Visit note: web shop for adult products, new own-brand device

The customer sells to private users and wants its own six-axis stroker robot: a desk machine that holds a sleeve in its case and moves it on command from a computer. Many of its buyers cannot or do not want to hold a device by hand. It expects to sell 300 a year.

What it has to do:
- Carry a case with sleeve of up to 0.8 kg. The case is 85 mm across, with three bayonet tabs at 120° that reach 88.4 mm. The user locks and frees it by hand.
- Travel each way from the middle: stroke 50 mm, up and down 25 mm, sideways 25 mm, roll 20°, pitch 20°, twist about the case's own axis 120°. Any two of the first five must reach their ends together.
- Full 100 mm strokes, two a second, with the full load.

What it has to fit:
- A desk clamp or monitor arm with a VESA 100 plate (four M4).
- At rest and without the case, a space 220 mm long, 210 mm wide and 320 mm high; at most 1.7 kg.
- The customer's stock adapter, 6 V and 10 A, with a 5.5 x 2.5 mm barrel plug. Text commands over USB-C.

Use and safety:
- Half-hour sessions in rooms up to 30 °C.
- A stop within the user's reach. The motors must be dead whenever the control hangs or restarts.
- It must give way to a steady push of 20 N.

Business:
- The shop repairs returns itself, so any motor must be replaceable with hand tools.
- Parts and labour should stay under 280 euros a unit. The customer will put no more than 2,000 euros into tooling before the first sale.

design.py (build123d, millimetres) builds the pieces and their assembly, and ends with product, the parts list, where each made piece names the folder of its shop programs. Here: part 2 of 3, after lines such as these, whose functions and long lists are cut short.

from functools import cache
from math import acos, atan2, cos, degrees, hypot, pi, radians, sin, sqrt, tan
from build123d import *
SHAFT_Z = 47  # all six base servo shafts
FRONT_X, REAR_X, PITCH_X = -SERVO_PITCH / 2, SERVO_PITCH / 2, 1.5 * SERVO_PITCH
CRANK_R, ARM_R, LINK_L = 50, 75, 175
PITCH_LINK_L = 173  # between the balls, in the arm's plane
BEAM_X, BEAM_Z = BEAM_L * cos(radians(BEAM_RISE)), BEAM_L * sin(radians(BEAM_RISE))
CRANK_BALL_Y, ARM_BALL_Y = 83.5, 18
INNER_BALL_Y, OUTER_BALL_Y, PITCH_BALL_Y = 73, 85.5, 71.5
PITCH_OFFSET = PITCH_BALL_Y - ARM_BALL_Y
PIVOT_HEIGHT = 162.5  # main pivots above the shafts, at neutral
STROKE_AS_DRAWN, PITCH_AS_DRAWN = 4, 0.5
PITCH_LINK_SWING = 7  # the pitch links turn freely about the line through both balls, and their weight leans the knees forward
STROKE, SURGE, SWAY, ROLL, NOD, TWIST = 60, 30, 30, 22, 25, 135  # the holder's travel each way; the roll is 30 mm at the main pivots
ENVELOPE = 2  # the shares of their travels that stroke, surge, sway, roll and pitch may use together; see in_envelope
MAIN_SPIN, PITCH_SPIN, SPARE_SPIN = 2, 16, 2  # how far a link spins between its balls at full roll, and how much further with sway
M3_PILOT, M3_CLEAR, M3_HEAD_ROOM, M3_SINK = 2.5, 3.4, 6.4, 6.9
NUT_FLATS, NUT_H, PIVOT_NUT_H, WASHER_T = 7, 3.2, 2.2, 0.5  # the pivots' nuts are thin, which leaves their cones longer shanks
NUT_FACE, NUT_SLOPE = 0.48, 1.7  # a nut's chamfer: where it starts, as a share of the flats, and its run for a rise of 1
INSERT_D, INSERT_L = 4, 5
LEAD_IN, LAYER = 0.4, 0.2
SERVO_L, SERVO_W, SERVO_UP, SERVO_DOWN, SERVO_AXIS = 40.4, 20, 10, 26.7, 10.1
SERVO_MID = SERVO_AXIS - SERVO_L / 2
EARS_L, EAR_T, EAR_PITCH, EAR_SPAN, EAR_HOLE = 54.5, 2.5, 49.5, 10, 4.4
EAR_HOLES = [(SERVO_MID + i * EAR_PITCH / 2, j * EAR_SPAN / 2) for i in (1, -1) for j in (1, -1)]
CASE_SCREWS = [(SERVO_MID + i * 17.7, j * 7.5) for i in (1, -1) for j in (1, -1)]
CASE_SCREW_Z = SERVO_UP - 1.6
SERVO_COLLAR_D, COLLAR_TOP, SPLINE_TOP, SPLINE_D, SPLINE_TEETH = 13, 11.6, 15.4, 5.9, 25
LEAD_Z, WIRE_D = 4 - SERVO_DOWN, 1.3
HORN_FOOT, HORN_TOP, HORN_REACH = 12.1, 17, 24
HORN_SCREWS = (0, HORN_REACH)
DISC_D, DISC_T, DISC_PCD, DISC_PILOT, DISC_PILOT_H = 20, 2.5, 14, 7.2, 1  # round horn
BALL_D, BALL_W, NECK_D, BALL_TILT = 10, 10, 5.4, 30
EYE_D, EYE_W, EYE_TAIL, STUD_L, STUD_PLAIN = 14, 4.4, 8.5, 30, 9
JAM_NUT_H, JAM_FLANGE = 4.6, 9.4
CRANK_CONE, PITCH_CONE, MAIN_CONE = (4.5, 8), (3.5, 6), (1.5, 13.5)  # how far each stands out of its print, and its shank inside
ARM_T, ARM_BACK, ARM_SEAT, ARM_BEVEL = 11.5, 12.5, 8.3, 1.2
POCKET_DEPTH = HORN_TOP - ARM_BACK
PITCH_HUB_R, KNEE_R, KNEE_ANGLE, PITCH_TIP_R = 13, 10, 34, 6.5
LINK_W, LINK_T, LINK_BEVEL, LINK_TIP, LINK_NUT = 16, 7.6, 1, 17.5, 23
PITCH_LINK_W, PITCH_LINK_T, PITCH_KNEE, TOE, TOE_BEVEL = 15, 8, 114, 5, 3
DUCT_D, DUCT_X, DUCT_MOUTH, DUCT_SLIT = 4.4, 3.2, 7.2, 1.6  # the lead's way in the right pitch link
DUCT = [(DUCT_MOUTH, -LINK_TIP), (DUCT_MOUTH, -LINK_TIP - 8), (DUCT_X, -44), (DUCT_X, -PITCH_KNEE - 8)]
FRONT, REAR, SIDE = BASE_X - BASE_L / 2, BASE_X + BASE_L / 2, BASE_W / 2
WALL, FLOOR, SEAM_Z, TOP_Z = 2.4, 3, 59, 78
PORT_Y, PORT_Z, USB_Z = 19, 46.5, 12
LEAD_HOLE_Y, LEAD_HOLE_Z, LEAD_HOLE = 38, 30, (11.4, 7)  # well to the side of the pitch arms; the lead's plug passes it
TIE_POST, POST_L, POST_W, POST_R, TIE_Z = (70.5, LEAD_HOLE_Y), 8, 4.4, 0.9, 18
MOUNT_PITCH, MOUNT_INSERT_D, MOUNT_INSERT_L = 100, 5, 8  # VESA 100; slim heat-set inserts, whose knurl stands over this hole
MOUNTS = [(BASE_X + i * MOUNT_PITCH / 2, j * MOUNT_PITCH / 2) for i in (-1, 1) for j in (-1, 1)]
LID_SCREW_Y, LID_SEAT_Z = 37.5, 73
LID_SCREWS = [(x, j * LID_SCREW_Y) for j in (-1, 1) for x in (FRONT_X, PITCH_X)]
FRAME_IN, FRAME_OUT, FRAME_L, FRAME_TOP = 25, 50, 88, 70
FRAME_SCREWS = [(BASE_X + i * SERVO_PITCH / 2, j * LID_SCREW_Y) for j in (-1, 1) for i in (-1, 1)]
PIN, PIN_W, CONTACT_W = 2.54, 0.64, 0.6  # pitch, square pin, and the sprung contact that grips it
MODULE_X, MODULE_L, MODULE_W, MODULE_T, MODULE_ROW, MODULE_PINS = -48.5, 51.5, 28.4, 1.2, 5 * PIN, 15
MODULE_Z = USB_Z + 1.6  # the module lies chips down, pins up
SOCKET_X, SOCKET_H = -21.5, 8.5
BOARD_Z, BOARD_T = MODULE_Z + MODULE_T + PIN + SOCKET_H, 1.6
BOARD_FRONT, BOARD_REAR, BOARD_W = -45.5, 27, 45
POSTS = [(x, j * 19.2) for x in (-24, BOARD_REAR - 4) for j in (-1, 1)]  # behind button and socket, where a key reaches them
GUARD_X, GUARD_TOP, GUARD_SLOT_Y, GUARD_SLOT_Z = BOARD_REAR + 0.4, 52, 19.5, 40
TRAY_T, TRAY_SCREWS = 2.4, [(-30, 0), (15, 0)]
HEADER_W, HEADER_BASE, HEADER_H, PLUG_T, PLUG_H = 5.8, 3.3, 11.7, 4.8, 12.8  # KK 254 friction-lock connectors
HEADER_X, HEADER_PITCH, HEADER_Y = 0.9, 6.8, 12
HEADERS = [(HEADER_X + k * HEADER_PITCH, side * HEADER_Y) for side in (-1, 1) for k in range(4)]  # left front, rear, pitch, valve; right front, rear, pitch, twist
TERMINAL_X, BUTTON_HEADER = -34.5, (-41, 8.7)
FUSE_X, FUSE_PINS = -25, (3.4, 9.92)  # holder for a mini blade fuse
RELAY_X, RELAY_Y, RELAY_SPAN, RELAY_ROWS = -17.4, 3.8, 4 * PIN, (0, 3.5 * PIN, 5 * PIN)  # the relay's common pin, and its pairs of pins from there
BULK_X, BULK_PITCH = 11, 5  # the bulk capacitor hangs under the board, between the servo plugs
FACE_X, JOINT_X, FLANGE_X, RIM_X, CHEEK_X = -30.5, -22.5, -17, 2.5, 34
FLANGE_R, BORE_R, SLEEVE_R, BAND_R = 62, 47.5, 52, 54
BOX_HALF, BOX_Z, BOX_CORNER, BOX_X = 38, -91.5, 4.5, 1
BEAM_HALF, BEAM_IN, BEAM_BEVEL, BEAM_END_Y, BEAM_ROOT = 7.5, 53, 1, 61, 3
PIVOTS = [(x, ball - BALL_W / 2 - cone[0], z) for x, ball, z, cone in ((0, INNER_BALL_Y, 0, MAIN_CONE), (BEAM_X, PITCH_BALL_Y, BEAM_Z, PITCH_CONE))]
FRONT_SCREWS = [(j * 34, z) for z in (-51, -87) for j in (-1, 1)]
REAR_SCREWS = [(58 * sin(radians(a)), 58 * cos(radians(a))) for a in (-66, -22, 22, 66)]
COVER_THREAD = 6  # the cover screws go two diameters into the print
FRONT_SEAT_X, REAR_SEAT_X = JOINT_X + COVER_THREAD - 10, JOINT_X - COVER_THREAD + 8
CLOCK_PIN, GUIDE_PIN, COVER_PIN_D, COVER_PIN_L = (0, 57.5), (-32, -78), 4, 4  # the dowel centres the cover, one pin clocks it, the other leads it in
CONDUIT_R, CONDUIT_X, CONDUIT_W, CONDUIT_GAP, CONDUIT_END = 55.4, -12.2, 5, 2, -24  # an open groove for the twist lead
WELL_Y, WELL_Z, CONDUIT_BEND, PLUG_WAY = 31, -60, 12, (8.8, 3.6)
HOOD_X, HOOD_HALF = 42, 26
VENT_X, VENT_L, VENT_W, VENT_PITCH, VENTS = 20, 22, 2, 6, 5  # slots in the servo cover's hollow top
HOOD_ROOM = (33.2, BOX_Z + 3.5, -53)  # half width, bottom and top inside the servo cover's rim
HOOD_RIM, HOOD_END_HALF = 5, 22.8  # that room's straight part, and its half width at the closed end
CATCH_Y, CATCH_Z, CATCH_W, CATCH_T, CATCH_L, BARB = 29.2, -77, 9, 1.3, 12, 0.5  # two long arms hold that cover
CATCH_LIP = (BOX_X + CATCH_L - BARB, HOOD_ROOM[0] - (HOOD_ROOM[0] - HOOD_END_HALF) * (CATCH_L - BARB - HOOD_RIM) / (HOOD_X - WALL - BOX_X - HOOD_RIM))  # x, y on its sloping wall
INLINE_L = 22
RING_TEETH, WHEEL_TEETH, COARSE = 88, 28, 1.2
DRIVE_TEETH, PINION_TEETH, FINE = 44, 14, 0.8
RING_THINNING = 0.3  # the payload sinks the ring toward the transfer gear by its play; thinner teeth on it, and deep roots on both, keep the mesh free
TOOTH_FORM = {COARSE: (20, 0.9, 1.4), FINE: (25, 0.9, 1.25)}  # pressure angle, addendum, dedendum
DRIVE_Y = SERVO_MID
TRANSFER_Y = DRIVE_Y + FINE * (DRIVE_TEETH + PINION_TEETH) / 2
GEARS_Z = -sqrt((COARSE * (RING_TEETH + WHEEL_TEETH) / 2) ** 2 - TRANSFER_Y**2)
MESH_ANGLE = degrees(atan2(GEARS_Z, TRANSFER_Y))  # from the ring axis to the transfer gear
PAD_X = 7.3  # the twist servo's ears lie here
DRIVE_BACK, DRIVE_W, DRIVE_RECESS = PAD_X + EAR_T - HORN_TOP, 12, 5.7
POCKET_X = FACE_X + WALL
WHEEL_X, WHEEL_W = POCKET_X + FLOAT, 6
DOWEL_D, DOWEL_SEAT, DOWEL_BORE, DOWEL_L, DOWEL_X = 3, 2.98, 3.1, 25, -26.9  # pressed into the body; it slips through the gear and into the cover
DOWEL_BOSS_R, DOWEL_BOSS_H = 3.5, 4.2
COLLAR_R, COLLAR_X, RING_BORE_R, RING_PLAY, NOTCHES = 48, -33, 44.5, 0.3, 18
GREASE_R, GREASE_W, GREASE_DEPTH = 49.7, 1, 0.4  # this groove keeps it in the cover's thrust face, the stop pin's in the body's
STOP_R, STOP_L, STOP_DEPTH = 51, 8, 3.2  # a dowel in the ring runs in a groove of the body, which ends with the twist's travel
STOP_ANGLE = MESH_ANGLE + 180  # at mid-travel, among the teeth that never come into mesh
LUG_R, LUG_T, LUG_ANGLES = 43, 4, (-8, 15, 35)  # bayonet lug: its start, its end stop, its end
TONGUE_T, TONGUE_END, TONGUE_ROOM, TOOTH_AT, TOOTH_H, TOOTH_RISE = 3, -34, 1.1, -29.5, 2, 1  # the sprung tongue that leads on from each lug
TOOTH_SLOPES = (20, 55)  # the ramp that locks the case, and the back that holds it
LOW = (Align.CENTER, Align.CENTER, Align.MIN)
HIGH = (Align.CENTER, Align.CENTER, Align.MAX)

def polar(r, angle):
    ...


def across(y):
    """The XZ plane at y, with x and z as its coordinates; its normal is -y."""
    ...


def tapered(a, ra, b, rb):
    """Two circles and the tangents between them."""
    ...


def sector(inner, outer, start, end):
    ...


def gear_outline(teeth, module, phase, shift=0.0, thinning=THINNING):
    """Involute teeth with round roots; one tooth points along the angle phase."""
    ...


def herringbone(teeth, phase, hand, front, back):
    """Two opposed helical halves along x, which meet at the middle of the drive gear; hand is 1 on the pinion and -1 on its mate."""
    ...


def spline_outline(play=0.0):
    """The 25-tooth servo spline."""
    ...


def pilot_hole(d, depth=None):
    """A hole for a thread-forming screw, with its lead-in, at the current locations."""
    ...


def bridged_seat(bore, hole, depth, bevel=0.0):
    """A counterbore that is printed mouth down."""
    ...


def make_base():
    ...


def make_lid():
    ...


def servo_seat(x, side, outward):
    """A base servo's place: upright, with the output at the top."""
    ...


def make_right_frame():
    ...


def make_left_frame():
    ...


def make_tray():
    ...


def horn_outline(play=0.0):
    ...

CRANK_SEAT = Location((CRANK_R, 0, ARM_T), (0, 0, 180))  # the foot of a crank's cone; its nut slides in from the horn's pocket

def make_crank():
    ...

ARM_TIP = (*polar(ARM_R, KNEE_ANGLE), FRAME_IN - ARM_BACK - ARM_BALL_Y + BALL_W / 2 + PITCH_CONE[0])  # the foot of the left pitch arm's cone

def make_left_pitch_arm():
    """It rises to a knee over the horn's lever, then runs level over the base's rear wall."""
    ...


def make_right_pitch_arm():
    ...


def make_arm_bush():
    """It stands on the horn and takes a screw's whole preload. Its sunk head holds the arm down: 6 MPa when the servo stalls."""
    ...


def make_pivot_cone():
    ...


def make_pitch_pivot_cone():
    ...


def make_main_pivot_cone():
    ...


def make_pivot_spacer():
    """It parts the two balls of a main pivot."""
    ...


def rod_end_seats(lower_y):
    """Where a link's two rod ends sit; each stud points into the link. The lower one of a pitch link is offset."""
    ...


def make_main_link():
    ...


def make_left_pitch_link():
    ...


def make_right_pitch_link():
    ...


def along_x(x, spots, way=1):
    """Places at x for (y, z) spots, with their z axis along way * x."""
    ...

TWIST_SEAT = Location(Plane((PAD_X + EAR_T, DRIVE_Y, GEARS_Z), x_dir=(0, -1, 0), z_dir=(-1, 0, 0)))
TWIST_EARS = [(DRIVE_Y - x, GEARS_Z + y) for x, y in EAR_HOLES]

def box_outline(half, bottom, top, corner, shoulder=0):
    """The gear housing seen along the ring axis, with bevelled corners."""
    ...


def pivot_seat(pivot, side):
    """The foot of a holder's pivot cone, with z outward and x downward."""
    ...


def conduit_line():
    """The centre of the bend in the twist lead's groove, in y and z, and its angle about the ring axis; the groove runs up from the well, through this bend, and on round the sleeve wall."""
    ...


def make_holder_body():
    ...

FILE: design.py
def make_ring_cover():
    with BuildPart() as cover:
        with BuildSketch(Plane.YZ.offset(FACE_X)):
            Circle(FLANGE_R)
            Polygon(*box_outline(BOX_HALF, BOX_Z, -40, BOX_CORNER), align=None)
        extrude(amount=JOINT_X - FACE_X)
        chamfer(edges().group_by(Axis.X)[0], 2)
        # the ring's track and bearing bore, and the transfer gear's pocket
        with BuildSketch(Plane.YZ.offset(POCKET_X)):
            Circle(COARSE * RING_TEETH / 2 + 1.7)
            with Locations((TRANSFER_Y, GEARS_Z)):
                Circle(COARSE * WHEEL_TEETH / 2 + 1.9)
        extrude(amount=JOINT_X - POCKET_X, mode=Mode.SUBTRACT)
        with BuildSketch(Plane.YZ.offset(POCKET_X)):
            Circle(GREASE_R + GREASE_W / 2)
            Circle(GREASE_R - GREASE_W / 2, mode=Mode.SUBTRACT)
        extrude(amount=-GREASE_DEPTH, mode=Mode.SUBTRACT)
        with Locations(*along_x(POCKET_X + DOWEL_BOSS_H, [(TRANSFER_Y, GEARS_Z)])):
            Cylinder(DOWEL_BOSS_R, DOWEL_BOSS_H, align=HIGH)
            pilot_hole(DOWEL_BORE, POCKET_X + DOWEL_BOSS_H - DOWEL_X + 0.5)
        with Locations(*along_x(JOINT_X, [CLOCK_PIN, GUIDE_PIN])):  # these pins find the body before the dowel finds its seat
            Cylinder(COVER_PIN_D / 2, COVER_PIN_L, align=LOW)
        chamfer(edges().group_by(Axis.X)[-1], LEAD_IN)
        with Locations(*along_x(POCKET_X, [(0, 0)])):
            pilot_hole(2 * (COLLAR_R + RING_PLAY))
        with Locations(*along_x(JOINT_X, REAR_SCREWS)):
            pilot_hole(M3_PILOT, COVER_THREAD + 0.8)
        with Locations(*along_x(FACE_X, FRONT_SCREWS, -1)):
            Hole(M3_CLEAR / 2)
        with BuildSketch(Plane.YZ.offset(FACE_X)):  # the screws' recesses open to the edge
            for y, z in FRONT_SCREWS:
                with Locations(Location((y, z), degrees(atan2(-0.6 * abs(y), y)))):
                    Circle(M3_HEAD_ROOM / 2 + 0.3)
                    Rectangle(8, M3_HEAD_ROOM + 0.6, align=(Align.MIN, Align.CENTER))
        extrude(amount=FRONT_SEAT_X - FACE_X, mode=Mode.SUBTRACT)
        with Locations(*along_x(FACE_X, FRONT_SCREWS, -1)):
            Cone(M3_HEAD_ROOM / 2, M3_HEAD_ROOM / 2 + 1, 1, align=HIGH, mode=Mode.SUBTRACT)
    return cover.part


def make_servo_cover():
    half, bottom, top = HOOD_ROOM
    rim, rim_x = box_outline(BOX_HALF, BOX_Z, -49.5, BOX_CORNER, 1.5), BOX_X + 1
    lean = (BOX_HALF - HOOD_HALF) / (HOOD_X - rim_x)
    with BuildPart() as hood:
        for x, outline in ((BOX_X, rim), (rim_x, rim), (HOOD_X, box_outline(HOOD_HALF, BOX_Z + 10, -52, BOX_CORNER, 2.5))):
            with BuildSketch(Plane.YZ.offset(x)):
                Polygon(*outline, align=None)
        loft(ruled=True)
        chamfer(edges().group_by(Axis.X)[-1], 0.8)
        Cylinder(BAND_R + 0.5, 4 * HOOD_X, rotation=(0, 90, 0), mode=Mode.SUBTRACT)  # clears the sleeve case
        for side in (-1, 1):  # sunk field on each side
            for depth, field in ((-0.1, [(6.5, -83), (37, -76), (37, -57), (6.5, -55)]), (1.8, [(10, -78), (34.5, -72.5), (34.5, -59.5), (10, -58)])):
                add(Face(Wire.make_polygon([(x, side * (BOX_HALF - lean * (x - rim_x) - depth), z) for x, z in field])))
            loft(ruled=True, mode=Mode.SUBTRACT)
        with BuildPart(mode=Mode.SUBTRACT):
            for x, outline in ((BOX_X, box_outline(half, bottom, top, 3)), (BOX_X + HOOD_RIM, box_outline(half, bottom, top, 3)), (HOOD_X - WALL, box_outline(HOOD_END_HALF, BOX_Z + 11.8, -54.7, 2))):
                with BuildSketch(Plane.YZ.offset(x)):
                    Polygon(*outline, align=None)
            loft(ruled=True)
            Cylinder(BAND_R + 2.5, 4 * HOOD_X, rotation=(0, 90, 0), mode=Mode.SUBTRACT)
        with BuildSketch(Plane.XY.offset(GEARS_Z)):  # vents over the servo
            with Locations((VENT_X, 0)):
                with GridLocations(0, VENT_PITCH, 1, VENTS):
                    SlotOverall(VENT_L, VENT_W)
        extrude(amount=-GEARS_Z, mode=Mode.SUBTRACT)
        for side in (-1, 1):  # grooves for the barbs
            with BuildSketch(Plane.XY.offset(CATCH_Z)):
                Polygon(*[(CATCH_LIP[0] + x, side * (CATCH_LIP[1] + h)) for x, h in [(-2, -2), (5.5, -2), (BARB + 0.2, BARB + 0.2)][::side]], align=None)
            extrude(amount=CATCH_W / 2 + 0.5, both=True, mode=Mode.SUBTRACT)
    return hood.part


def make_ring_gear():
    front, back = POCKET_X + RING_PLAY, JOINT_X - RING_PLAY
    teeth = Plane.YZ.offset(front) * gear_outline(RING_TEETH, COARSE, MESH_ANGLE, thinning=RING_THINNING)
    with BuildPart() as ring:
        extrude(teeth, amount=back - front, dir=(1, 0, 0))
        with Locations(*along_x(COLLAR_X, [(0, 0)])):
            Cylinder(COLLAR_R, front - COLLAR_X, align=LOW)
        chamfer(edges().group_by(Axis.X)[0], LEAD_IN)
        with Locations(*along_x(back, [(0, 0)])):
            pilot_hole(2 * RING_BORE_R)
        with BuildSketch(Plane.YZ.offset(front)):  # two tooth gaps are filled, for the stop pin's seat
            add(sector(COLLAR_R, COARSE * (RING_TEETH / 2 + TOOTH_FORM[COARSE][1]) - 0.1, STOP_ANGLE - 360 / RING_TEETH, STOP_ANGLE + 360 / RING_TEETH))
        extrude(amount=back - front)
        with Locations(*along_x(back, [polar(STOP_R, STOP_ANGLE)])):
            CounterSinkHole(DOWEL_SEAT / 2, DOWEL_SEAT / 2 + 0.3, back - front, counter_sink_angle=90)
        start, stop, end = LUG_ANGLES
        with BuildSketch(Plane.YZ.offset(COLLAR_X)):  # grip notches, and a slit that marks one lug's end stop
            for k in range(NOTCHES):
                add(sector(COLLAR_R - 1.6, COLLAR_R + 1, 360 * k / NOTCHES - 1, 360 * k / NOTCHES + 9))
            add(sector(RING_BORE_R - 1, COLLAR_R + 1, 120 + stop - 1.2, 120 + stop - 0.2))
        extrude(amount=FACE_X - COLLAR_X - 0.1, mode=Mode.SUBTRACT)
        # Three bayonet lugs for the sleeve case. Each leads on into a tongue, whose tooth the case's tab presses outward by 0.7 mm with 8 N (23 MPa) and snaps behind:
        # against the ring's stops, 0.8 N m lock the case and 3.2 N m free it; greased ramps still hold 1.9 N m, more than the twist drive gives
        outer = LUG_R + TONGUE_T
        for turn in (0, 120, 240):
            with BuildSketch(Plane.XY.rotated((turn + TONGUE_END - 1.2, 0, 0))):
                room, roof = outer + TONGUE_ROOM, back - LUG_T - TOOTH_H - 0.4
                Polygon((back, LUG_R), (back, room), (back - LUG_T - 0.6, room), (back - LUG_T - 1.3, room - 0.7), (roof, room - 0.7), (roof - (room - 0.7 - LUG_R), LUG_R), align=None)
            revolve(axis=Axis.X, revolution_arc=start - TONGUE_END + 1.2, mode=Mode.SUBTRACT)
            with BuildSketch(Plane.YZ.offset(back)):
                add(sector(LUG_R, outer, turn + TONGUE_END, turn + end))
            extrude(amount=-LUG_T)
            with BuildSketch(Plane.YZ.offset(back)):
                add(sector(LUG_R, outer, turn + stop, turn + end))
            extrude(amount=COLLAR_X - back + 1)
            with BuildSketch(Plane.YZ.offset(back - LUG_T)):
                crest = RING_BORE_R - TOOTH_RISE
                ramp, catch = (degrees(TOOTH_RISE / tan(radians(slope)) / RING_BORE_R) for slope in TOOTH_SLOPES)
                Polygon(*[polar(r, turn + TOOTH_AT + a) for r, a in ((crest, 0), (RING_BORE_R, -ramp), (RING_BORE_R + 0.6, -ramp), (RING_BORE_R + 0.6, 0.6 + catch), (RING_BORE_R, 0.6 + catch), (crest, 0.6))], align=None)
            extrude(amount=-TOOTH_H)
    return ring.part


def make_transfer_gear():
    wheel = Plane.YZ.offset(WHEEL_X) * gear_outline(WHEEL_TEETH, COARSE, MESH_ANGLE + 180 + 180 / WHEEL_TEETH)
    pinion = herringbone(PINION_TEETH, 180 + 180 / PINION_TEETH, 1, DRIVE_BACK - DRIVE_W / 2 - WHEEL_X - WHEEL_W, DRIVE_W / 2)
    with BuildPart() as gear:
        extrude(wheel, amount=WHEEL_W, dir=(1, 0, 0))
        add(pinion)
        with Locations(*along_x(WHEEL_X, [(0, 0)], -1)):
            bridged_seat(2 * DOWEL_BOSS_R + 1, DOWEL_BORE, DOWEL_BOSS_H)
        with Locations(*along_x(DRIVE_BACK, [(0, 0)])):
            pilot_hole(DOWEL_BORE, 2)
    return gear.part


DISC_HOLES = [polar(DISC_PCD / 2, 45 + 90 * k) for k in range(4)]


def make_drive_gear():
    halves = herringbone(DRIVE_TEETH, 0, -1, DRIVE_W / 2, DRIVE_W / 2)
    with BuildPart() as gear:
        add(halves)
        with BuildSketch():  # the teeth's ends are chamfered
            root = FINE * (DRIVE_TEETH / 2 - 0.3)
            for x, way in ((DRIVE_BACK, -1), (DRIVE_BACK - DRIVE_W, 1)):
                Polygon(*[(x - way, root - 2), (x + way, root + 2), (x - way, root + 2)][::way], align=None)
        revolve(axis=Axis.X, mode=Mode.SUBTRACT)
        with Locations(*along_x(DRIVE_BACK - DRIVE_W, [(0, 0)], -1)):
            CounterBoreHole(DISC_PILOT / 2 + 0.1, 11, DRIVE_RECESS)
        with Locations(*along_x(DRIVE_BACK, DISC_HOLES)):
            Hole(M3_CLEAR / 2)
    return gear.part


# ---------------------------------------------------------------- bought units


@cache
def make_servo_case():
    with BuildPart() as case:
        with Locations((SERVO_MID, 0, -SERVO_DOWN)):
            Box(SERVO_L, SERVO_W, SERVO_UP + SERVO_DOWN, align=LOW)
        fillet(edges().filter_by(Axis.Z), 1)
        with BuildSketch():
            with Locations((SERVO_MID, 0)):
                RectangleRounded(EARS_L, SERVO_W - 1, 1.6)
            with Locations(*EAR_HOLES):
                Circle(EAR_HOLE / 2, mode=Mode.SUBTRACT)
        extrude(amount=EAR_T)
        with BuildSketch(Plane.XY.offset(CASE_SCREW_Z)):
            with Locations(*[(x + (1 if x > SERVO_MID else -1), y * 8.5 / 7.5) for x, y in CASE_SCREWS]):
                RectangleRounded(7, 7, 2.4)
        extrude(amount=2, mode=Mode.SUBTRACT)
        with Locations(*[(x, y, CASE_SCREW_Z) for x, y in CASE_SCREWS]):
            Hole(1, 9)
        with Locations((0, 0, SERVO_UP)):
            Cylinder(SERVO_COLLAR_D / 2, COLLAR_TOP - SERVO_UP, align=LOW)
        with Locations((0, 0, COLLAR_TOP)):
            Hole(SPLINE_D / 2 + 0.05, 5)
        with Locations((SERVO_AXIS, 0, LEAD_Z)):
            Box(3, 3 * WIRE_D + 0.6, WIRE_D + 0.6, mode=Mode.SUBTRACT)
    return case.part


@cache
def make_servo_output():
    with BuildPart() as output:
        with Locations((0, 0, COLLAR_TOP)):
            Cylinder(SPLINE_D / 2, 5, align=HIGH)
        with BuildSketch(Plane.XY.offset(COLLAR_TOP)):
            Polygon(*spline_outline(-0.01), align=None)
        extrude(amount=SPLINE_TOP - COLLAR_TOP)
        with Locations((0, 0, SPLINE_TOP)):
            Hole(1.5, 6.5)
    return output.part


def make_lever_horn():
    outline = horn_outline()
    with BuildPart() as horn:
        extrude(Pos(0, 0, HORN_TOP) * outline, amount=3.5, dir=(0, 0, -1))
        with Locations((0, 0, HORN_FOOT)):
            Cylinder(6, HORN_TOP - HORN_FOOT, align=LOW)
        with BuildSketch(Plane.XY.offset(HORN_FOOT)):
            Polygon(*spline_outline(0.01), align=None)
        extrude(amount=SPLINE_TOP - HORN_FOOT, mode=Mode.SUBTRACT)
        Hole(1.6, 2 * HORN_TOP)
        with Locations((HORN_REACH, 0, HORN_TOP)):
            Hole(1.5)
    return horn.part


def make_round_horn():
    with BuildPart() as horn:
        with Locations((0, 0, HORN_TOP)):
            Cylinder(DISC_D / 2, DISC_T, align=HIGH)
            Cylinder(4.5, HORN_TOP - HORN_FOOT, align=HIGH)
            Cylinder(DISC_PILOT / 2, DISC_PILOT_H, align=LOW)
        with BuildSketch(Plane.XY.offset(HORN_FOOT)):
            Polygon(*spline_outline(0.01), align=None)
        extrude(amount=SPLINE_TOP - HORN_FOOT, mode=Mode.SUBTRACT)
        Hole(1.6, 2 * HORN_TOP)
        with Locations(*[(x, y, HORN_TOP) for x, y in DISC_HOLES]):
            Hole(1.5)
    return horn.part


def make_rod_end():
    with BuildPart() as eye:
        with BuildSketch(Plane.XZ):
            add(tapered((0, 0), EYE_D / 2, (0, 3 - EYE_TAIL), 3))
        extrude(amount=EYE_W / 2, both=True)
        chamfer(edges().group_by(Axis.Y)[0] + edges().group_by(Axis.Y)[-1], 0.6)
        with BuildSketch(Plane.XZ):
            Polygon((0, -STUD_L), (1.6, -STUD_L), (2, 0.4 - STUD_L), (2, -BALL_D / 2 - 1), (0, -BALL_D / 2 - 1), align=None)
        revolve(axis=Axis.Z)
        for j in (-1, 1):  # the seam round the liner
            with BuildSketch(across(j * EYE_W / 2)):
                Circle(BALL_D / 2 + 0.8)
                Circle(BALL_D / 2 + 0.4, mode=Mode.SUBTRACT)
            extrude(amount=0.3, both=True, mode=Mode.SUBTRACT)
        Sphere(BALL_D / 2 + 0.03, rotation=(90, 0, 0), mode=Mode.SUBTRACT)
    return eye.part


def make_rod_end_ball():
    with BuildPart() as ball:
        Sphere(BALL_D / 2, rotation=(90, 0, 0))
        Cylinder(NECK_D / 2, BALL_W, rotation=(90, 0, 0))
        Cylinder(2.01, BALL_W + 1, rotation=(90, 0, 0), mode=Mode.SUBTRACT)
        chamfer([e for e in edges().filter_by(GeomType.CIRCLE) if e.radius < 2.1], 0.1)
    return ball.part


def make_cap_screw(d, length):
    head = {2: 3.8, 3: 5.5, 4: 7}[d]
    with BuildPart() as screw:
        Cylinder(head / 2, d, align=LOW)
        Cylinder(d / 2, length, align=HIGH)
        chamfer(edges().filter_by(GeomType.CIRCLE).sort_by(Axis.Z)[-1], 0.1 * d)
        chamfer(edges().filter_by(GeomType.CIRCLE).sort_by(Axis.Z)[0], 0.12 * d)
        with BuildSketch(Plane.XY.offset(d)):
            RegularPolygon({2: 1.5, 3: 2.5, 4: 3}[d] / 2, 6, major_radius=False)
        extrude(amount=-0.55 * d, mode=Mode.SUBTRACT)
    return screw.part


def make_sunk_screw(d, length):
    with BuildPart() as screw:
        with BuildSketch(Plane.XZ):
            Polygon((0, -length), (0.4 * d, -length), (d / 2, 0.1 * d - length), (d / 2, -0.62 * d), (1.12 * d, 0), (0, 0), align=None)
        revolve(axis=Axis.Z)
        with BuildSketch():
            RegularPolygon((d + 1) / 4, 6, major_radius=False)
        extrude(amount=-0.4 * d, mode=Mode.SUBTRACT)
    return screw.part


def make_ring(bore, outside, length, align=LOW):
    """A washer or insert."""
    with BuildPart() as ring:
        Cylinder(outside / 2, length, align=align)
        Hole(bore / 2)
    return ring.part


def make_nut(flats=NUT_FLATS, height=NUT_H, bore=4, flange=0):
    with BuildPart() as nut:
        with BuildSketch():
            RegularPolygon(flats / 2, 6, major_radius=False, rotation=30)
        extrude(amount=height)
        Cone(NUT_FACE * flats + NUT_SLOPE * height, NUT_FACE * flats, height, align=LOW, mode=Mode.INTERSECT)
        if flange:
            Cylinder(flange / 2, 0.8, align=LOW)
            with Locations((0, 0, 0.8)):
                Cone(flange / 2, flats / 2 - 0.1, 0.7, align=LOW)
        Hole(bore / 2)
    return nut.part


def make_dowel(length):
    with BuildPart() as dowel:
        Cylinder(DOWEL_D / 2, length, align=LOW)
        chamfer(edges().filter_by(GeomType.CIRCLE), 0.3)
    return dowel.part


def make_cable_tie():
    """Drawn tight round its post and the flat lead."""
    room = WIRE_D + 0.1
    with BuildPart() as tie:
        with BuildSketch():
            with Locations((-room / 2, 0)):
                RectangleRounded(POST_L + room + 2, POST_W + 2, POST_R + 1)
                RectangleRounded(POST_L + room, POST_W, POST_R, mode=Mode.SUBTRACT)
        extrude(amount=1.25, both=True)
        with Locations((POST_L / 2 + 2.3, 0)):
            Box(3.6, 5, 4.7)
    return tie.part


def make_button_body():
    with BuildPart() as body:
        Cylinder(7, 1.5, align=LOW)
        chamfer(edges().sort_by(Axis.Z)[-1], 0.8)
        Cylinder(6, 12, align=HIGH)
        Cylinder(5, 18, align=HIGH)
        with Locations((-2.5, 0, -18), (2.5, 0, -18)):
            Box(0.5, 2.2, 5, align=HIGH)
        with Locations((0, 0, 1.5)):
            Hole(4.6, 4)
    return body.part


def make_button():
    with BuildPart() as button:
        with Locations((0, 0, -1)):
            Cylinder(4.55, 4.2, align=LOW)
        fillet(edges().sort_by(Axis.Z)[-1], 0.3)
    return button.part


def make_power_socket():
    """Barrel socket 5.5 x 2.5; its shoulder lies behind the wall."""
    with BuildPart() as socket:
        with Locations((0, 0, -WALL)):
            Cylinder(5.5, 11, align=HIGH)
            Cylinder(4, WALL + 2.6, align=LOW)
        with Locations((0, 0, 2.6)):
            Hole(2.85, 10)
        with Locations((0, 0, -7.4)):
            Cylinder(1.25, 8, align=LOW)
        with Locations(*[(x, 0, -WALL - 11) for x in (-2.5, 2.5)]):
            Box(0.6, 3, 5, align=HIGH)
    return socket.part


def make_socket_nut():
    with BuildPart() as nut:
        Cylinder(6.6, 2.6, align=LOW)
        chamfer(edges().sort_by(Axis.Z)[-1], 0.4)
        with PolarLocations(6.7, 30):
            Box(0.7, 0.7, 6, rotation=(0, 0, 45), mode=Mode.SUBTRACT)
        Hole(4)
    return nut.part


def make_inline_plug():
    """The lead runs along x. A servo plug and its extension socket, drawn mated as one body"""
    with BuildPart() as plug:
        Box(15, 10, 4.6)
        chamfer(edges().filter_by(Axis.X), 0.6)
        Box(INLINE_L, 8, 3)
        with GridLocations(INLINE_L, PIN, 2, 3):
            Cylinder(WIRE_D / 2 + 0.05, 4, rotation=(0, 90, 0), mode=Mode.SUBTRACT)
    return plug.part


# ---------------------------------------------------------------- electronics


def row(count, x=0.0, y=0.0):
    """Pins at 2.54 along x."""
    return [(x + (k - (count - 1) / 2) * PIN, y) for k in range(count)]


def header_pins(x, y):
    """Ground, plus and signal, from the board's middle outward."""
    return [(x, y + k * PIN * y / abs(y)) for k in (-1, 0, 1)]

def make_power_board():
    pins = [*row(MODULE_PINS, SOCKET_X, -MODULE_ROW), *row(MODULE_PINS, SOCKET_X, MODULE_ROW), *row(2, *BUTTON_HEADER), *[p for at in HEADERS for p in header_pins(*at)], (BULK_X - BULK_PITCH / 2, 0), (BULK_X + BULK_PITCH / 2, 0)]
    relay = [(RELAY_X, RELAY_Y), *[(RELAY_X + x, RELAY_Y + j * RELAY_SPAN / 2) for x in RELAY_ROWS for j in (-1, 1)]]
    with BuildPart() as board:
        with BuildSketch():
            with Locations(((BOARD_FRONT + BOARD_REAR) / 2, 0)):
                RectangleRounded(BOARD_REAR - BOARD_FRONT, BOARD_W, 2)
            with Locations(*POSTS):
                Circle(1.6, mode=Mode.SUBTRACT)
            with Locations(*pins):
                Circle(0.5, mode=Mode.SUBTRACT)
            with Locations((TERMINAL_X, -PIN), (TERMINAL_X, PIN), *relay):
                Circle(0.65, mode=Mode.SUBTRACT)
            with Locations((FUSE_X, 0)):
                with GridLocations(*FUSE_PINS, 2, 2):
                    Circle(0.89, mode=Mode.SUBTRACT)
        extrude(amount=BOARD_T)
    return board.part


def make_controller():
    """ESP32 module of 30 pins; z = 0 is the side with the chips, which faces down."""
    with BuildPart() as module:
        with Locations((MODULE_X + MODULE_L / 2, 0, 0)):
            Box(MODULE_L, MODULE_W, MODULE_T, align=LOW)
        with Locations((MODULE_X + MODULE_L - 15, 0, 0)):
            Box(17.6, 16, 3.1, align=HIGH)
        for y in (-MODULE_ROW, MODULE_ROW):
            with Locations((SOCKET_X, y, MODULE_T)):
                Box(MODULE_PINS * PIN, PIN, PIN, align=LOW)
            with Locations(*[(x, y, MODULE_T + PIN) for x, _ in row(MODULE_PINS, SOCKET_X)]):
                Box(PIN_W, PIN_W, 6, align=LOW)
    return module.part


def make_usb_socket():
    with BuildPart() as socket:
        with BuildSketch(Plane.YZ):
            SlotOverall(8.9, 3.2)
        extrude(amount=7.4)
        with BuildSketch(Plane.YZ):
            SlotOverall(8.3, 2.6)
            Rectangle(6.6, 0.7, mode=Mode.SUBTRACT)
        extrude(amount=6.2, mode=Mode.SUBTRACT)
    return socket.part


def make_module_socket():
    with BuildPart() as strip:
        Box(MODULE_PINS * PIN, 2.5, SOCKET_H, align=HIGH)
        with Locations(*row(MODULE_PINS)):
            Box(0.6, 0.6, 3, align=LOW)
            with Locations((0, 0, -SOCKET_H)):
                Box(CONTACT_W, CONTACT_W, 6.5, align=LOW, mode=Mode.SUBTRACT)
    return strip.part


def make_header(pins):
    """Its wall stands where the thick side of a reversed plug would go, and its ramp holds the plug in."""
    wall = PLUG_T - HEADER_W / 2 + 0.05
    with BuildPart() as header:
        Box(pins * PIN, HEADER_W, HEADER_BASE, align=LOW)
        with BuildSketch(Plane.YZ):
            Polygon((wall, HEADER_BASE), (HEADER_W / 2, HEADER_BASE), (HEADER_W / 2, HEADER_H), (wall + 0.2, HEADER_H), (wall - 0.4, HEADER_H - 1.6), (wall, HEADER_H - 2.4), align=None)
        extrude(amount=(pins - 1) * PIN / 2, both=True)
        with Locations(*[(x, y, -3) for x, y in row(pins)]):
            Box(PIN_W, PIN_W, 13.5, align=LOW)
    return header.part


def make_plug(pins):
    """Two ribs straddle the header's wall, so that it goes on neither reversed nor a pin aside."""
    length, face = pins * PIN + 0.5, PLUG_T - HEADER_W / 2
    with BuildPart() as plug:
        with Locations((0, -HEADER_W / 2, 0)):
            Box(length, HEADER_W, PLUG_H, align=(Align.CENTER, Align.MIN, Align.MIN))
        with Locations((0, face, 0)):
            Box((pins - 1) * PIN + 0.3, 2, PLUG_H, align=(Align.CENTER, Align.MIN, Align.MIN), mode=Mode.SUBTRACT)
        with Locations((0, face - 0.5, HEADER_H - HEADER_BASE - 2.6)):
            Box((pins - 1) * PIN + 0.3, 1, PLUG_H, align=(Align.CENTER, Align.MIN, Align.MIN), mode=Mode.SUBTRACT)
        with Locations(*row(pins)):
            Box(CONTACT_W, CONTACT_W, 8, align=LOW, mode=Mode.SUBTRACT)
    return plug.part


def make_terminal_block():
    """Two poles at 5.08; the wires enter from -x."""
    with BuildPart() as block:
        with BuildSketch(Plane.XZ):
            Polygon((-4, 0), (3.6, 0), (3.6, 6.4), (3.2, 10), (-2.6, 10), (-4, 6.4), align=None)
        extrude(amount=2 * PIN, both=True)
        with Locations((0, -PIN), (0, PIN)):
            Cylinder(0.5, 3.8, align=HIGH)
            with Locations((-2, 0, 3.6)):
                Box(5, 3, 3.2, mode=Mode.SUBTRACT)
            with Locations((0, 0, 10)):
                Hole(1.9, 1.8)
    return block.part


# ---------------------------------------------------------------- linkage


class Leg:
    """One servo with its arm and link."""

    def __init__(self, number, side, kind):
        self.number, self.side, self.pitch = number, side, kind == "pitch"
        self.name = f"{'left' if side < 0 else 'right'} {kind}"
        self.arm, self.link = f"{self.name} {'arm' if self.pitch else 'crank'}", f"{self.name} link"
        self.x = {"front": FRONT_X, "rear": REAR_X, "pitch": PITCH_X}[kind]
        self.way = -1 if kind == "front" else 1  # the arm points forward or back
        self.radius, self.low_y = (ARM_R, side * ARM_BALL_Y) if self.pitch else (CRANK_R, side * CRANK_BALL_Y)
        self.pivot = Vector({"front": (0, side * INNER_BALL_Y, 0), "rear": (0, side * OUTER_BALL_Y, 0), "pitch": (BEAM_X, side * PITCH_BALL_Y, BEAM_Z)}[kind])
        self.length = hypot(PITCH_LINK_L, PITCH_OFFSET) if self.pitch else LINK_L
        self.seat, self.spin = servo_seat(self.x, side, not self.pitch), PITCH_SPIN if self.pitch else MAIN_SPIN

    def top(self, holder):
        return (holder * Pos(self.pivot)).position

    def angle(self, holder):
        """How far the arm is raised from level when the holder stands so."""
        top = self.top(holder)
        x, z = self.way * (top.X - self.x), top.Z - SHAFT_Z
        span = self.length**2 - (top.Y - self.low_y) ** 2
        return degrees(atan2(z, x) - acos((x * x + z * z + self.radius**2 - span) / (2 * self.radius * hypot(x, z))))

    def low(self, holder):
        x, z = polar(self.radius, self.angle(holder))
        return Vector(self.x + self.way * x, self.low_y, SHAFT_Z + z)

    def horn(self, holder):
        x, z = polar(1, self.angle(holder) + KNEE_ANGLE * self.pitch)
        return Location(Plane(self.seat.position, x_dir=(self.way * x, 0, z), z_dir=Plane(self.seat).z_dir))

    def frame(self, holder):
        """The link's place."""
        line, own = self.top(holder) - self.low(holder), Vector(0, self.side * PITCH_OFFSET * self.pitch, PITCH_LINK_L)
        along = lambda up, y: Location(Plane((0, 0, 0), x_dir=Vector(0, y, 0).cross(up), z_dir=up))
        return Pos(self.top(holder)) * along(line, self.way) * Rot(0, 0, self.side * PITCH_LINK_SWING * self.pitch) * along(own, 1).inverse()

    def ends(self, holder):
        return [self.frame(holder) * seat for seat in rod_end_seats(-self.side * PITCH_OFFSET * self.pitch)]


def holder_pose(stroke=0, surge=0, sway=0, roll=0, pitch=0):
    return Pos(stroke, sway, SHAFT_Z + PIVOT_HEIGHT + surge) * Rot(0, 0, roll) * Rot(0, -pitch, 0)


def in_envelope(**pose):
    """The pose that the controller goes to for a command: any two motions run to their ends together, and three or more are shortened alike.

    So no link meets the holder, no pitch arm the case, and no eye its ball's neck. The twist is free of it.
    """
    travel = {"stroke": STROKE, "surge": SURGE, "sway": SWAY, "roll": ROLL, "pitch": NOD}
    shares = {name: max(-1, min(1, value / travel[name])) for name, value in pose.items()}
    shortened = ENVELOPE / max(ENVELOPE, sum(map(abs, shares.values())))
    return {name: share * shortened * travel[name] for name, share in shares.items()}


LEGS = [Leg(k + 1, side, kind) for k, (side, kind) in enumerate([(-1, "front"), (-1, "rear"), (1, "front"), (1, "rear"), (-1, "pitch"), (1, "pitch")])]
HOLDER = holder_pose(STROKE_AS_DRAWN, pitch=PITCH_AS_DRAWN)


def ball_face(ball, side):
    """The outer flat of a ball, with z pointing outward."""
    return Location(ball + Vector(0, side * BALL_W / 2, 0), (-90 * side, 0, 0))


def copies(name, *numbers):
    return [f"{name}-{k}" for k in numbers]


def four(name, k):
    return copies(name, *range(4 * k - 3, 4 * k + 1))


def spot(place, x=0.0, y=0.0, z=0.0):
    return list((place * Pos(x, y, z)).position)


MAIN, PITCH = LEGS[:4], LEGS[4:]
HORNS = [leg.horn(HOLDER) for leg in LEGS]
ENDS = [end for leg in LEGS for end in leg.ends(HOLDER)]
BALLS = [Pos(end.position) for end in ENDS]
ON_HORNS = [place * Pos(0, 0, ARM_BACK) for place in HORNS]
CRANK_SEATS = [place * CRANK_SEAT for place in ON_HORNS[:4]]
ARM_SEATS = [place * Location((ARM_TIP[0], -leg.side * ARM_TIP[1], ARM_TIP[2]), (180, 0, 0)) for place, leg in zip(ON_HORNS[4:], PITCH)]
MAIN_SEATS, BEAM_SEATS = ([HOLDER * pivot_seat(pivot, side) for side in (-1, 1)] for pivot in PIVOTS)
BUTTON_SEAT, SOCKET_SEAT = along_x(FRONT, [(PORT_Y, PORT_Z), (-PORT_Y, PORT_Z)], -1)
BOARD_TOP = BOARD_Z + BOARD_T
PLUG_TOP = BOARD_TOP + HEADER_BASE + PLUG_H
PLUGGED = [0, 1, 4, 5, 2, 6, 7]  # the header of each leg, and of the twist servo
HEADER_SEATS = [Location((x, y, BOARD_TOP), (0, 0, 90 * y / abs(y))) for x, y in HEADERS]
INLINE_PLUG = HOLDER * Pos(25, 27, 64.5) * Rot(0, -17, 0) * Rot(-20, 0, 0)


def wire(d, colour, points):
    """A cable through (body, point) pairs, each with the direction in which it runs there."""
    line = [Vector(p) for _, p in points]
    steps = [(b - a).normalized() for a, b in zip(line, line[1:])]
    ways = [(a + b).normalized() for a, b in zip([steps[0], *steps], [*steps, steps[-1]])]
    return {"d": d, "finish": f"{colour} plastic", "through": [[body, list(p), list(way)] for (body, _), p, way in zip(points, line, ways)]}


def stretch(body, place, *points):
    """Part of a flat lead: each point is its middle, and the step from there to its signal wire."""
    return [(body, Vector(spot(place, *p)), Vector(spot(place, *step)) - place.position) for p, step in points]


def flat_lead(points):
    """Ground, plus and signal, side by side."""
    return [wire(WIRE_D, colour, [(body, p + step * k) for body, p, step in points]) for k, colour in ((-1, "#5a3018"), (0, "#d8321c"), (1, "#f08a1c"))]


def into_plug(header):
    x, y = HEADERS[header]
    return [((x, y, PLUG_TOP + rise), (0, spread * y / abs(y), 0)) for rise, spread in ((5, 0.8 * PIN), (0, PIN))]


def servo_lead(leg, header):
    """Up the frame's groove, over to the board and down into the plug."""
    x, y, z = spot(leg.seat, SERVO_AXIS - 1, 0, LEAD_Z)
    s, w, plug_x = leg.side, WIRE_D, HEADERS[header][0]
    rise = [((x, y, z), (w, 0, 0)), ((x, y, z + 4), (w, 0, 0))]
    if leg.pitch:
        over = [((x, y, FRAME_TOP - 3), (w, 0, 0)), ((x - 2.5, y, FRAME_TOP + 3), (0.5 * w, -s * 0.7 * w, 0.5 * w)), ((x - 16, s * 42, FRAME_TOP + 2.8), (0.6 * w, -s * 0.8 * w, 0)), ((19, s * 26, FRAME_TOP + 2.6), (w, -s * 0.4 * w, 0)), ((plug_x + 1, s * 15.5, 66), (w, 0, 0))]
    else:
        over = [((x, y - s * 5, z + 9), (w, 0, 0)), (((x + 3 * plug_x) / 4, s * 15, z + 6), (w, s * 0.3 * w, 0))]
    return flat_lead(stretch("base", Location(), *rise, *over, ((plug_x, s * (HEADER_Y + 0.3), 55), (0.7 * w, s * 0.8 * w, 0)), *into_plug(header)))


def twist_lead():
    """The servo's own lead lies in the conduit and ends at the inline plug; an extension goes on through the right pitch link to the board.

    Both are laid in with their plugs on.
    """
    w, exit_x = WIRE_D, PAD_X + EAR_T - LEAD_Z
    upright, sideways, forward = (0, 0, w), (0, w, 0), (-w, 0, 0)
    hood = [((exit_x, DRIVE_Y - SERVO_AXIS + 1, GEARS_Z), upright), ((exit_x - 1, -22, GEARS_Z), upright), ((exit_x - 7, -24.5, GEARS_Z - 1), (-0.3 * w, 0, w)), ((19, -24, -76), (-w, 0, 0.3 * w)), ((17, -19, -81), forward), ((17, 0, -81.5), forward), ((17, 19, -81), forward), ((18, 25.5, -73), forward), ((14, 29, -63), (-0.7 * w, 0, -0.7 * w))]
    well = [((3, WELL_Y, WELL_Z - 0.5), (0, 0, -w)), ((-6, WELL_Y, WELL_Z), (-0.3 * w, 0, -w)), ((CONDUIT_X + 0.7, WELL_Y, WELL_Z + 3.5), (-w, 0, -0.4 * w))]
    hub, joint = conduit_line()
    way = [(WELL_Y, hub.Y), tuple(hub + polar(CONDUIT_BEND, 180 + joint / 2))[:2], *[polar(CONDUIT_R, a) for a in (joint, -38, CONDUIT_END, -11)], (CONDUIT_R, 0), (CONDUIT_R - 0.5, BEAM_HALF + 1), (53, 18)]
    conduit = [((CONDUIT_X, y, z), forward) for y, z in way]
    rise = [((-9, 47, 32), (-w, 0, 0.3 * w)), ((-3, 38.5, 45), (-0.8 * w, 0.5 * w, 0.5 * w)), ((6, 30, 56), (-0.3 * w, w, 0))]
    plug = [((x, 0, 0), (0, PIN, 0)) for x in (-INLINE_L / 2 - 1, -INLINE_L / 2 + 2, INLINE_L / 2 - 2, INLINE_L / 2 + 1)]
    loop = [((47, 33, 70), (-0.4 * w, w, 0)), ((58, 48, 63), (-0.5 * w, w, 0.3 * w)), ((62.5, 63, 45), (-0.3 * w, w, 0.3 * w))]
    link = [((x, 0, z), sideways) for x, z in ((10.5, 2), *DUCT[:3], (DUCT_X, -60), (DUCT_X, 12 - PITCH_KNEE), (DUCT_X, -PITCH_KNEE), DUCT[3], (DUCT_X + 1, -PITCH_KNEE - 14))]
    # All its slack hangs in one loop from the link's knee, outboard of the pitch arms and behind the cranks; nothing slides through the wall.
    slack = [(p, sideways) for p in ((117, 68, 74), (123, 57, 42), (119, 47, 15), (107, 42, 5), (96, 40, 11), (91, 38.5, 23))]
    hole = [((x, LEAD_HOLE_Y, LEAD_HOLE_Z), sideways) for x in (REAR + 2, REAR - 9)]
    x, y = TIE_POST[0] - (POST_L + WIRE_D + 0.1) / 2, TIE_POST[1]
    tied = [((x + 1.5, y, LEAD_HOLE_Z - 2.5), sideways), *[((x, y, z), sideways) for z in (TIE_Z + 3, TIE_Z, TIE_Z - 3)]]
    floor = [((x - 0.5, y - 3, 9), (0, 0.7 * w, -0.7 * w)), ((x - 1, 28, 6), (0, 0, -w)), ((62, 21.5, 6), (0, 0, -w)), ((54, GUARD_SLOT_Y, 5.5), (0, -0.7 * w, -0.7 * w))]
    guard = [((x, GUARD_SLOT_Y, z), (0, -w, 0)) for x, z in ((43, 4.5), (35, 5.5), (32.6, 11), (32.8, GUARD_SLOT_Z - 4), (GUARD_X + WALL / 2, GUARD_SLOT_Z + 0.5))]
    x, y = HEADERS[PLUGGED[-1]]
    over = [((x + 2, GUARD_SLOT_Y, 44), (-0.4 * w, -0.9 * w, 0)), ((x, y + 7, 51), forward), ((x, y + 3.8, 56), forward), ((x, y + 0.5, 53), (-0.7 * w, 0.8 * w, 0))]
    own = flat_lead([*stretch("holder", HOLDER, *hood, *well, *conduit, *rise), *stretch("holder", INLINE_PLUG, *plug[:2])])
    return own + flat_lead([
        *stretch("holder", INLINE_PLUG, *plug[2:]),
        *stretch("holder", HOLDER, *loop),
        *stretch(PITCH[1].link, PITCH[1].frame(HOLDER), *link),
        *stretch("base", Location(), *slack, *hole, *tied, *floor, *guard, *over, *into_plug(PLUGGED[-1])),
    ])


def panel_wires():
    """Socket to terminal block in 16 AWG, and button to its plug."""
    on_base = lambda *points: [("base", p) for p in points]
    tag, clamp, mouth = FRONT + 17, BOARD_TOP + 3.6, TERMINAL_X - 4
    supply = [
        wire(2.2, "#d8321c", on_base((tag, -PORT_Y - 2.5, PORT_Z), (tag + 5, -PORT_Y - 0.5, PORT_Z + 2), (tag + 5, -12, PORT_Z + 4), (tag - 2, -4, PORT_Z + 2), (mouth - 7, 1.5, clamp + 8), (mouth - 5, PIN, clamp + 1.2), (mouth, PIN, clamp), (mouth + 3, PIN, clamp))),
        wire(2.2, "black", on_base((tag, -PORT_Y + 2.5, PORT_Z), (tag - 2, -10.5, PORT_Z - 1.5), (mouth - 7, -4.5, clamp + 7.5), (mouth - 5, -PIN, clamp + 1.2), (mouth, -PIN, clamp), (mouth + 3, -PIN, clamp))),
    ]
    button = [wire(1.2, "white", on_base((FRONT + 22, PORT_Y + j * 2.5, PORT_Z), (FRONT + 27, PORT_Y + j * 2.5, PORT_Z + 3), (FRONT + 24, PORT_Y + j * 2.5 - 3, PORT_Z + 10), (x + 3, y + 2 + j, PLUG_TOP + 12), (x, y, PLUG_TOP + 6), (x, y, PLUG_TOP))) for j, (x, y) in zip((1, -1), row(2, *BUTTON_HEADER))]
    return supply + button


def at_work(seconds, twist=0, **command):
    pose = in_envelope(**command)
    move = {leg.arm: round(leg.angle(holder_pose(**pose)) - leg.angle(HOLDER), 1) for leg in LEGS}
    spins = {f"{leg.name} ball.tilt": -leg.spin * pose.get("roll", 0) / ROLL for leg in LEGS}
    return {"move": {**move, **spins, "twist": twist}, "seconds": seconds}


if __name__ == "__main__":
    case, output, lever_horn, case_screw = make_servo_case(), make_servo_output(), make_lever_horn(), make_cap_screw(2, 8)
    crank, main_link, cone, rod_end, ball = make_crank(), make_main_link(), make_pivot_cone(), make_rod_end(), make_rod_end_ball()
    nut, pivot_nut, jam_nut, washer = make_nut(), make_nut(height=PIVOT_NUT_H), make_nut(height=JAM_NUT_H, flange=JAM_FLANGE), make_ring(3.2, 7, WASHER_T)
    m3x8, m3x10 = (make_cap_screw(3, length) for length in (8, 10))
    m4x22, m4x25, m4x40 = (make_cap_screw(4, length) for length in (22, 25, 40))
    pitch_cone, main_cone, bush = make_pitch_pivot_cone(), make_main_pivot_cone(), make_arm_bush()
    frame_screw, tray_screw = make_sunk_screw(4, 12), make_sunk_screw(3, 10)
    insert, mount_insert, spacer = make_ring(3, INSERT_D, INSERT_L, HIGH), make_ring(4, MOUNT_INSERT_D, MOUNT_INSERT_L, HIGH), make_pivot_spacer()
    strip, header, plug = make_module_socket(), make_header(3), make_plug(3)
    twist = HOLDER * TWIST_SEAT
    disc_screws = [twist * Pos(x, y, HORN_TOP + DRIVE_W - DRIVE_RECESS) for x, y in DISC_HOLES]
    twist_washers = [*[HOLDER * p for p in along_x(PAD_X + EAR_T, TWIST_EARS)], *disc_screws, twist * Pos(0, 0, HORN_TOP + DISC_PILOT_H)]
    on_washer = Pos(0, 0, WASHER_T)
    lows, tops = ([ball_face(end(leg, HOLDER), leg.side) for leg in LEGS] for end in (Leg.low, Leg.top))
    nut_seats = [seat * Location((0, 0, -shank - PIVOT_NUT_H), (0, 0, 30)) for seats, (_, shank) in ((CRANK_SEATS, CRANK_CONE), (ARM_SEATS + BEAM_SEATS, PITCH_CONE), (MAIN_SEATS, MAIN_CONE)) for seat in seats]

    assembly = Compound(children=[
        Location() * make_base(),  # Base-1
        Location() * make_lid(),  # Lid-1
        Location() * make_left_frame(),  # Left frame-1
        Location() * make_right_frame(),  # Right frame-1
        Location() * make_tray(),  # Tray-1
        *[Location((x, y, 0), (180, 0, 0)) * mount_insert for x, y in MOUNTS],  # Mount insert
        Pos(*TIE_POST, TIE_Z) * make_cable_tie(),  # Cable tie-1
        *[Location((x, y, 0.12), (180, 0, 0)) * frame_screw for x, y in FRAME_SCREWS],  # Frame screw
        *[Location((x, y, 0.09), (180, 0, 0)) * tray_screw for x, y in TRAY_SCREWS],  # Tray screw
        *[Pos(x, y, FRAME_TOP) * insert for x, y in LID_SCREWS],  # Lid insert
        *[Pos(x, y, LID_SEAT_Z) * m3x8 for x, y in LID_SCREWS],  # Lid screw
        Pos(0, 0, BOARD_Z) * make_power_board(),  # Power board-1
        *[Pos(x, y, BOARD_TOP) * m3x8 for x, y in POSTS],  # Board screw
        Pos(0, 0, MODULE_Z) * make_controller(),  # Controller-1
        Pos(MODULE_X - 0.9, 0, USB_Z) * make_usb_socket(),  # USB socket-1
        *[Pos(SOCKET_X, y, BOARD_Z) * strip for y in (-MODULE_ROW, MODULE_ROW)],  # Module socket
        *[place * header for place in HEADER_SEATS],  # Servo header
        *[HEADER_SEATS[k] * Pos(0, 0, HEADER_BASE) * plug for k in PLUGGED],  # Servo plug
        Pos(*BUTTON_HEADER, BOARD_TOP) * make_header(2),  # Button header-1
        Pos(*BUTTON_HEADER, BOARD_TOP + HEADER_BASE) * make_plug(2),  # Button plug-1
        Pos(TERMINAL_X, 0, BOARD_TOP) * make_terminal_block(),  # Terminal block-1
        BUTTON_SEAT * make_button_body(),  # Button body-1
        BUTTON_SEAT * make_button(),  # Button-1
        BUTTON_SEAT * Location((0, 0, -WALL), (180, 0, 0)) * make_nut(14, 3, 12),  # Button nut-1
        SOCKET_SEAT * make_power_socket(),  # Power socket-1
        SOCKET_SEAT * make_socket_nut(),  # Socket nut-1
        *[leg.seat * case for leg in LEGS],  # Servo
        *[place * output for place in HORNS],  # Servo output
        *[leg.seat * Pos(x, y, CASE_SCREW_Z) * case_screw for leg in LEGS for x, y in CASE_SCREWS],  # Servo case screw
        *[leg.seat * Pos(x, y, EAR_T) * washer for leg in LEGS for x, y in EAR_HOLES],  # Ear washer
        *[leg.seat * Pos(x, y, EAR_T) * on_washer * m3x10 for leg in LEGS for x, y in EAR_HOLES],  # Ear screw
        *[place * lever_horn for place in HORNS],  # Lever horn
        *[place * crank for place in ON_HORNS[:4]],  # Crank
        ON_HORNS[4] * make_left_pitch_arm(),  # Left pitch arm-1
        ON_HORNS[5] * make_right_pitch_arm(),  # Right pitch arm-1
        *[place * Pos(x, 0, POCKET_DEPTH) * bush for place in ON_HORNS for x in HORN_SCREWS],  # Arm bush
        *[place * Pos(0, 0, ARM_SEAT) * m3x10 for place in ON_HORNS],  # Hub screw
        *[place * Pos(HORN_REACH, 0, ARM_SEAT) * m3x8 for place in ON_HORNS],  # Lever screw
        *[leg.frame(HOLDER) * main_link for leg in MAIN],  # Main link
        PITCH[0].frame(HOLDER) * make_left_pitch_link(),  # Left pitch link-1
        PITCH[1].frame(HOLDER) * make_right_pitch_link(),  # Right pitch link-1
        *[end * rod_end for end in ENDS],  # Rod end
        *[place * ball for place in BALLS],  # Rod end ball
        *[end * Pos(0, 0, -LINK_TIP) * jam_nut for end in ENDS],  # Jam nut
        *[end * Pos(0, 0, -LINK_NUT - NUT_H) * nut for end in ENDS],  # Link nut
        *[place * m4x25 for place in lows[:4]],  # Crank pivot screw
        *[place * m4x22 for place in lows[4:] + tops[4:]],  # Pitch pivot screw
        *[place * m4x40 for place in tops[1:4:2]],  # Main pivot screw
        *[place * spacer for place in tops[0:4:2]],  # Pivot spacer
        *[seat * cone for seat in CRANK_SEATS],  # Pivot cone
        *[seat * pitch_cone for seat in ARM_SEATS + BEAM_SEATS],  # Pitch pivot cone
        *[seat * main_cone for seat in MAIN_SEATS],  # Main pivot cone
        *[place * pivot_nut for place in nut_seats],  # Pivot nut
        HOLDER * make_holder_body(),  # Holder body-1
        HOLDER * make_ring_cover(),  # Ring cover-1
        HOLDER * make_servo_cover(),  # Servo cover-1
        HOLDER * make_ring_gear(),  # Ring gear-1
        HOLDER * along_x(POCKET_X + RING_PLAY, [polar(STOP_R, STOP_ANGLE)])[0] * make_dowel(STOP_L),  # Stop pin-1
        HOLDER * Pos(0, TRANSFER_Y, GEARS_Z) * make_transfer_gear(),  # Transfer gear-1
        HOLDER * Pos(0, DRIVE_Y, GEARS_Z) * make_drive_gear(),  # Drive gear-1
        HOLDER * along_x(DOWEL_X, [(TRANSFER_Y, GEARS_Z)])[0] * make_dowel(DOWEL_L),  # Dowel-1
        twist * case,  # Twist servo-1
        twist * output,  # Twist servo output-1
        *[twist * Pos(x, y, CASE_SCREW_Z) * case_screw for x, y in CASE_SCREWS],  # Twist servo case screw
        twist * make_round_horn(),  # Round horn-1
        *[place * washer for place in twist_washers],  # Washer
        *[place * on_washer * m3x10 for place in twist_washers[:4]],  # Twist ear screw
        *[place * on_washer * m3x10 for place in disc_screws],  # Gear screw
        twist_washers[-1] * on_washer * m3x8,  # Round horn screw-1
        *[HOLDER * place * m3x10 for place in along_x(FRONT_SEAT_X, FRONT_SCREWS, -1)],  # Front cover screw
        *[HOLDER * place * m3x8 for place in along_x(REAR_SEAT_X, REAR_SCREWS)],  # Rear cover screw
        INLINE_PLUG * make_inline_plug(),  # Inline plug-1
    ])

    def thread(male, d, pitch, start, end, at=(0, 0)):
        return {"male": male, "d": d, "pitch": pitch, "from": [*at, start], "to": [*at, end]}

    def printed(folder):
        return {"folder": folder, "material": "PETG", "finish": "#2e3563 plastic"}

    def standard(name):
        return {"bought": name, "finish": "stainless steel"}

    def forming(d, length, sunk=False):
        """A hardened socket screw that forms its own thread in the print; for what is screwed up once and doesn't move."""
        name = f"DIN 7500 {'M countersunk' if sunk else 'E socket cap'} thread-forming screw M{d} x {length}"
        return {"bought": name, "material": "steel, case-hardened, class 10.9", "finish": "zinc steel", "threads": [thread(True, d, -{3: 0.5, 4: 0.7}[d], -0.62 * d * sunk, -length)]}

    def unit(name, material, finish, grams, *threads):
        return {"bought": name, "material": material, "finish": finish, "grams": grams, **({"threads": list(threads)} if threads else {})}

    def servo(name, bought, material, finish, grams):
        return {
            name: unit(bought, material, finish, grams - 3, *[thread(False, 2, 0.4, CASE_SCREW_Z, CASE_SCREW_Z - 9, at) for at in CASE_SCREWS]),
            f"{name} output": unit(bought, "steel", "brass", 1.8, thread(False, 3, 0.5, SPLINE_TOP, SPLINE_TOP - 6.5)),
            f"{name} case screw": unit(bought, "steel", "nickel", 0.3, thread(True, 2, 0.4, 0, -8)),
        }

    ROD_END = "rod end M4, male, right-hand, bore 4, high-misalignment ball, 30 deg each way, 2 kN"
    BUTTON = "panel push button 12 mm, latching, raised, 2 A"
    SOCKET = "DC barrel socket, panel 5.5 x 2.5, M8, 24 V 10 A"
    MODULE = "ESP32 controller module, 30 pins, USB-C, 5 to 9 V 0.8 W"
    ARMS = [*copies("Crank", 1, 2, 3, 4), "Left pitch arm-1", "Right pitch arm-1"]
    LINKS = [*copies("Main link", 1, 2, 3, 4), "Left pitch link-1", "Right pitch link-1"]
    LOW_SCREWS = [*copies("Crank pivot screw", 1, 2, 3, 4), *copies("Pitch pivot screw", 1, 2)]
    LOW_CONES = [*copies("Pivot cone", 1, 2, 3, 4), *copies("Pitch pivot cone", 1, 2)]
    HOLDER_CONES = [[f"Main pivot cone-{k}", f"Pitch pivot cone-{k + 2}"] for k in (1, 2)]  # left, right
    BUSHES = [copies("Arm bush", 2 * leg.number - 1, 2 * leg.number) for leg in LEGS]
    X, Y, Z = Vector(1, 0, 0), Vector(0, 1, 0), Vector(0, 0, 1)
    RING_AXIS = Plane(HOLDER).x_dir

    def ball_range(tilt):
        return {"tilt": [-tilt, tilt], "lean": [-BALL_TILT, BALL_TILT], "turn": [-180, 180]}

    def put(names, way=None, travel=30):
        names = [names] if isinstance(names, str) else names
        return {"put": names, **({"from": list(way), "travel": travel} if way else {})}

    def frame_steps(side):
        """A frame gets its three servos and its pitch arm before it goes into the base."""
        name, legs = "left" if side < 0 else "right", [leg for leg in LEGS if leg.side == side]
        steps = [put(f"{name.title()} frame-1"), put(copies("Lid insert", 2 + side, 3 + side), Z, 10)]
        for leg in legs:
            k, way = leg.number, Plane(leg.seat).z_dir
            steps += [put([f"Servo-{k}", f"Servo output-{k}", *four("Servo case screw", k)], way, 45), put(four("Ear washer", k), way, 12), put(four("Ear screw", k), way, 15)]
        return [{"group": f"{name} frame", "steps": steps + arm_steps(legs[-1])}, put(f"@{name} frame", Z, 80)]

    def arm_steps(leg):
        """The servo is run to its middle first, a pitch servo on a tester; firmware trims what the spline's teeth leave."""
        k, way = leg.number, Plane(leg.seat).z_dir
        through_pocket = {"put": [f"Pivot nut-{k}"], "path": [list(Plane(HORNS[k - 1]).x_dir * (HORN_REACH / 2 - CRANK_R)), list(way * -10)]}
        trap_nut = put(f"Pivot nut-{k}", way, 10) if leg.pitch else through_pocket
        arm = {"group": leg.arm, "steps": [put(ARMS[k - 1]), trap_nut, put(LOW_CONES[k - 1], Y * leg.side, 15), put(BUSHES[k - 1], way, 12)]}
        return [put(f"Lever horn-{k}", way, 10), arm, put(f"@{leg.arm}", way, 15), put([f"Hub screw-{k}", f"Lever screw-{k}"], way, 15)]

    def link_steps(leg):
        """A link is made up, and slipped over the screw of its upper pivot."""
        k, steps = leg.number, [put(LINKS[leg.number - 1])]
        for n in (2 * k - 1, 2 * k):
            end = Plane(ENDS[n - 1])
            steps += [put(f"Link nut-{n}", end.y_dir * (1 if (end.y_dir.Y > 0) == ((leg.side < 0) == (n % 2 == 0)) else -1), 12), put(f"Jam nut-{n}", end.z_dir, 10), put([f"Rod end-{n}", f"Rod end ball-{n}"], end.z_dir, 25)]
        return [{"group": leg.link, "steps": steps}, put(f"@{leg.link}", -Y * leg.side, 45)]
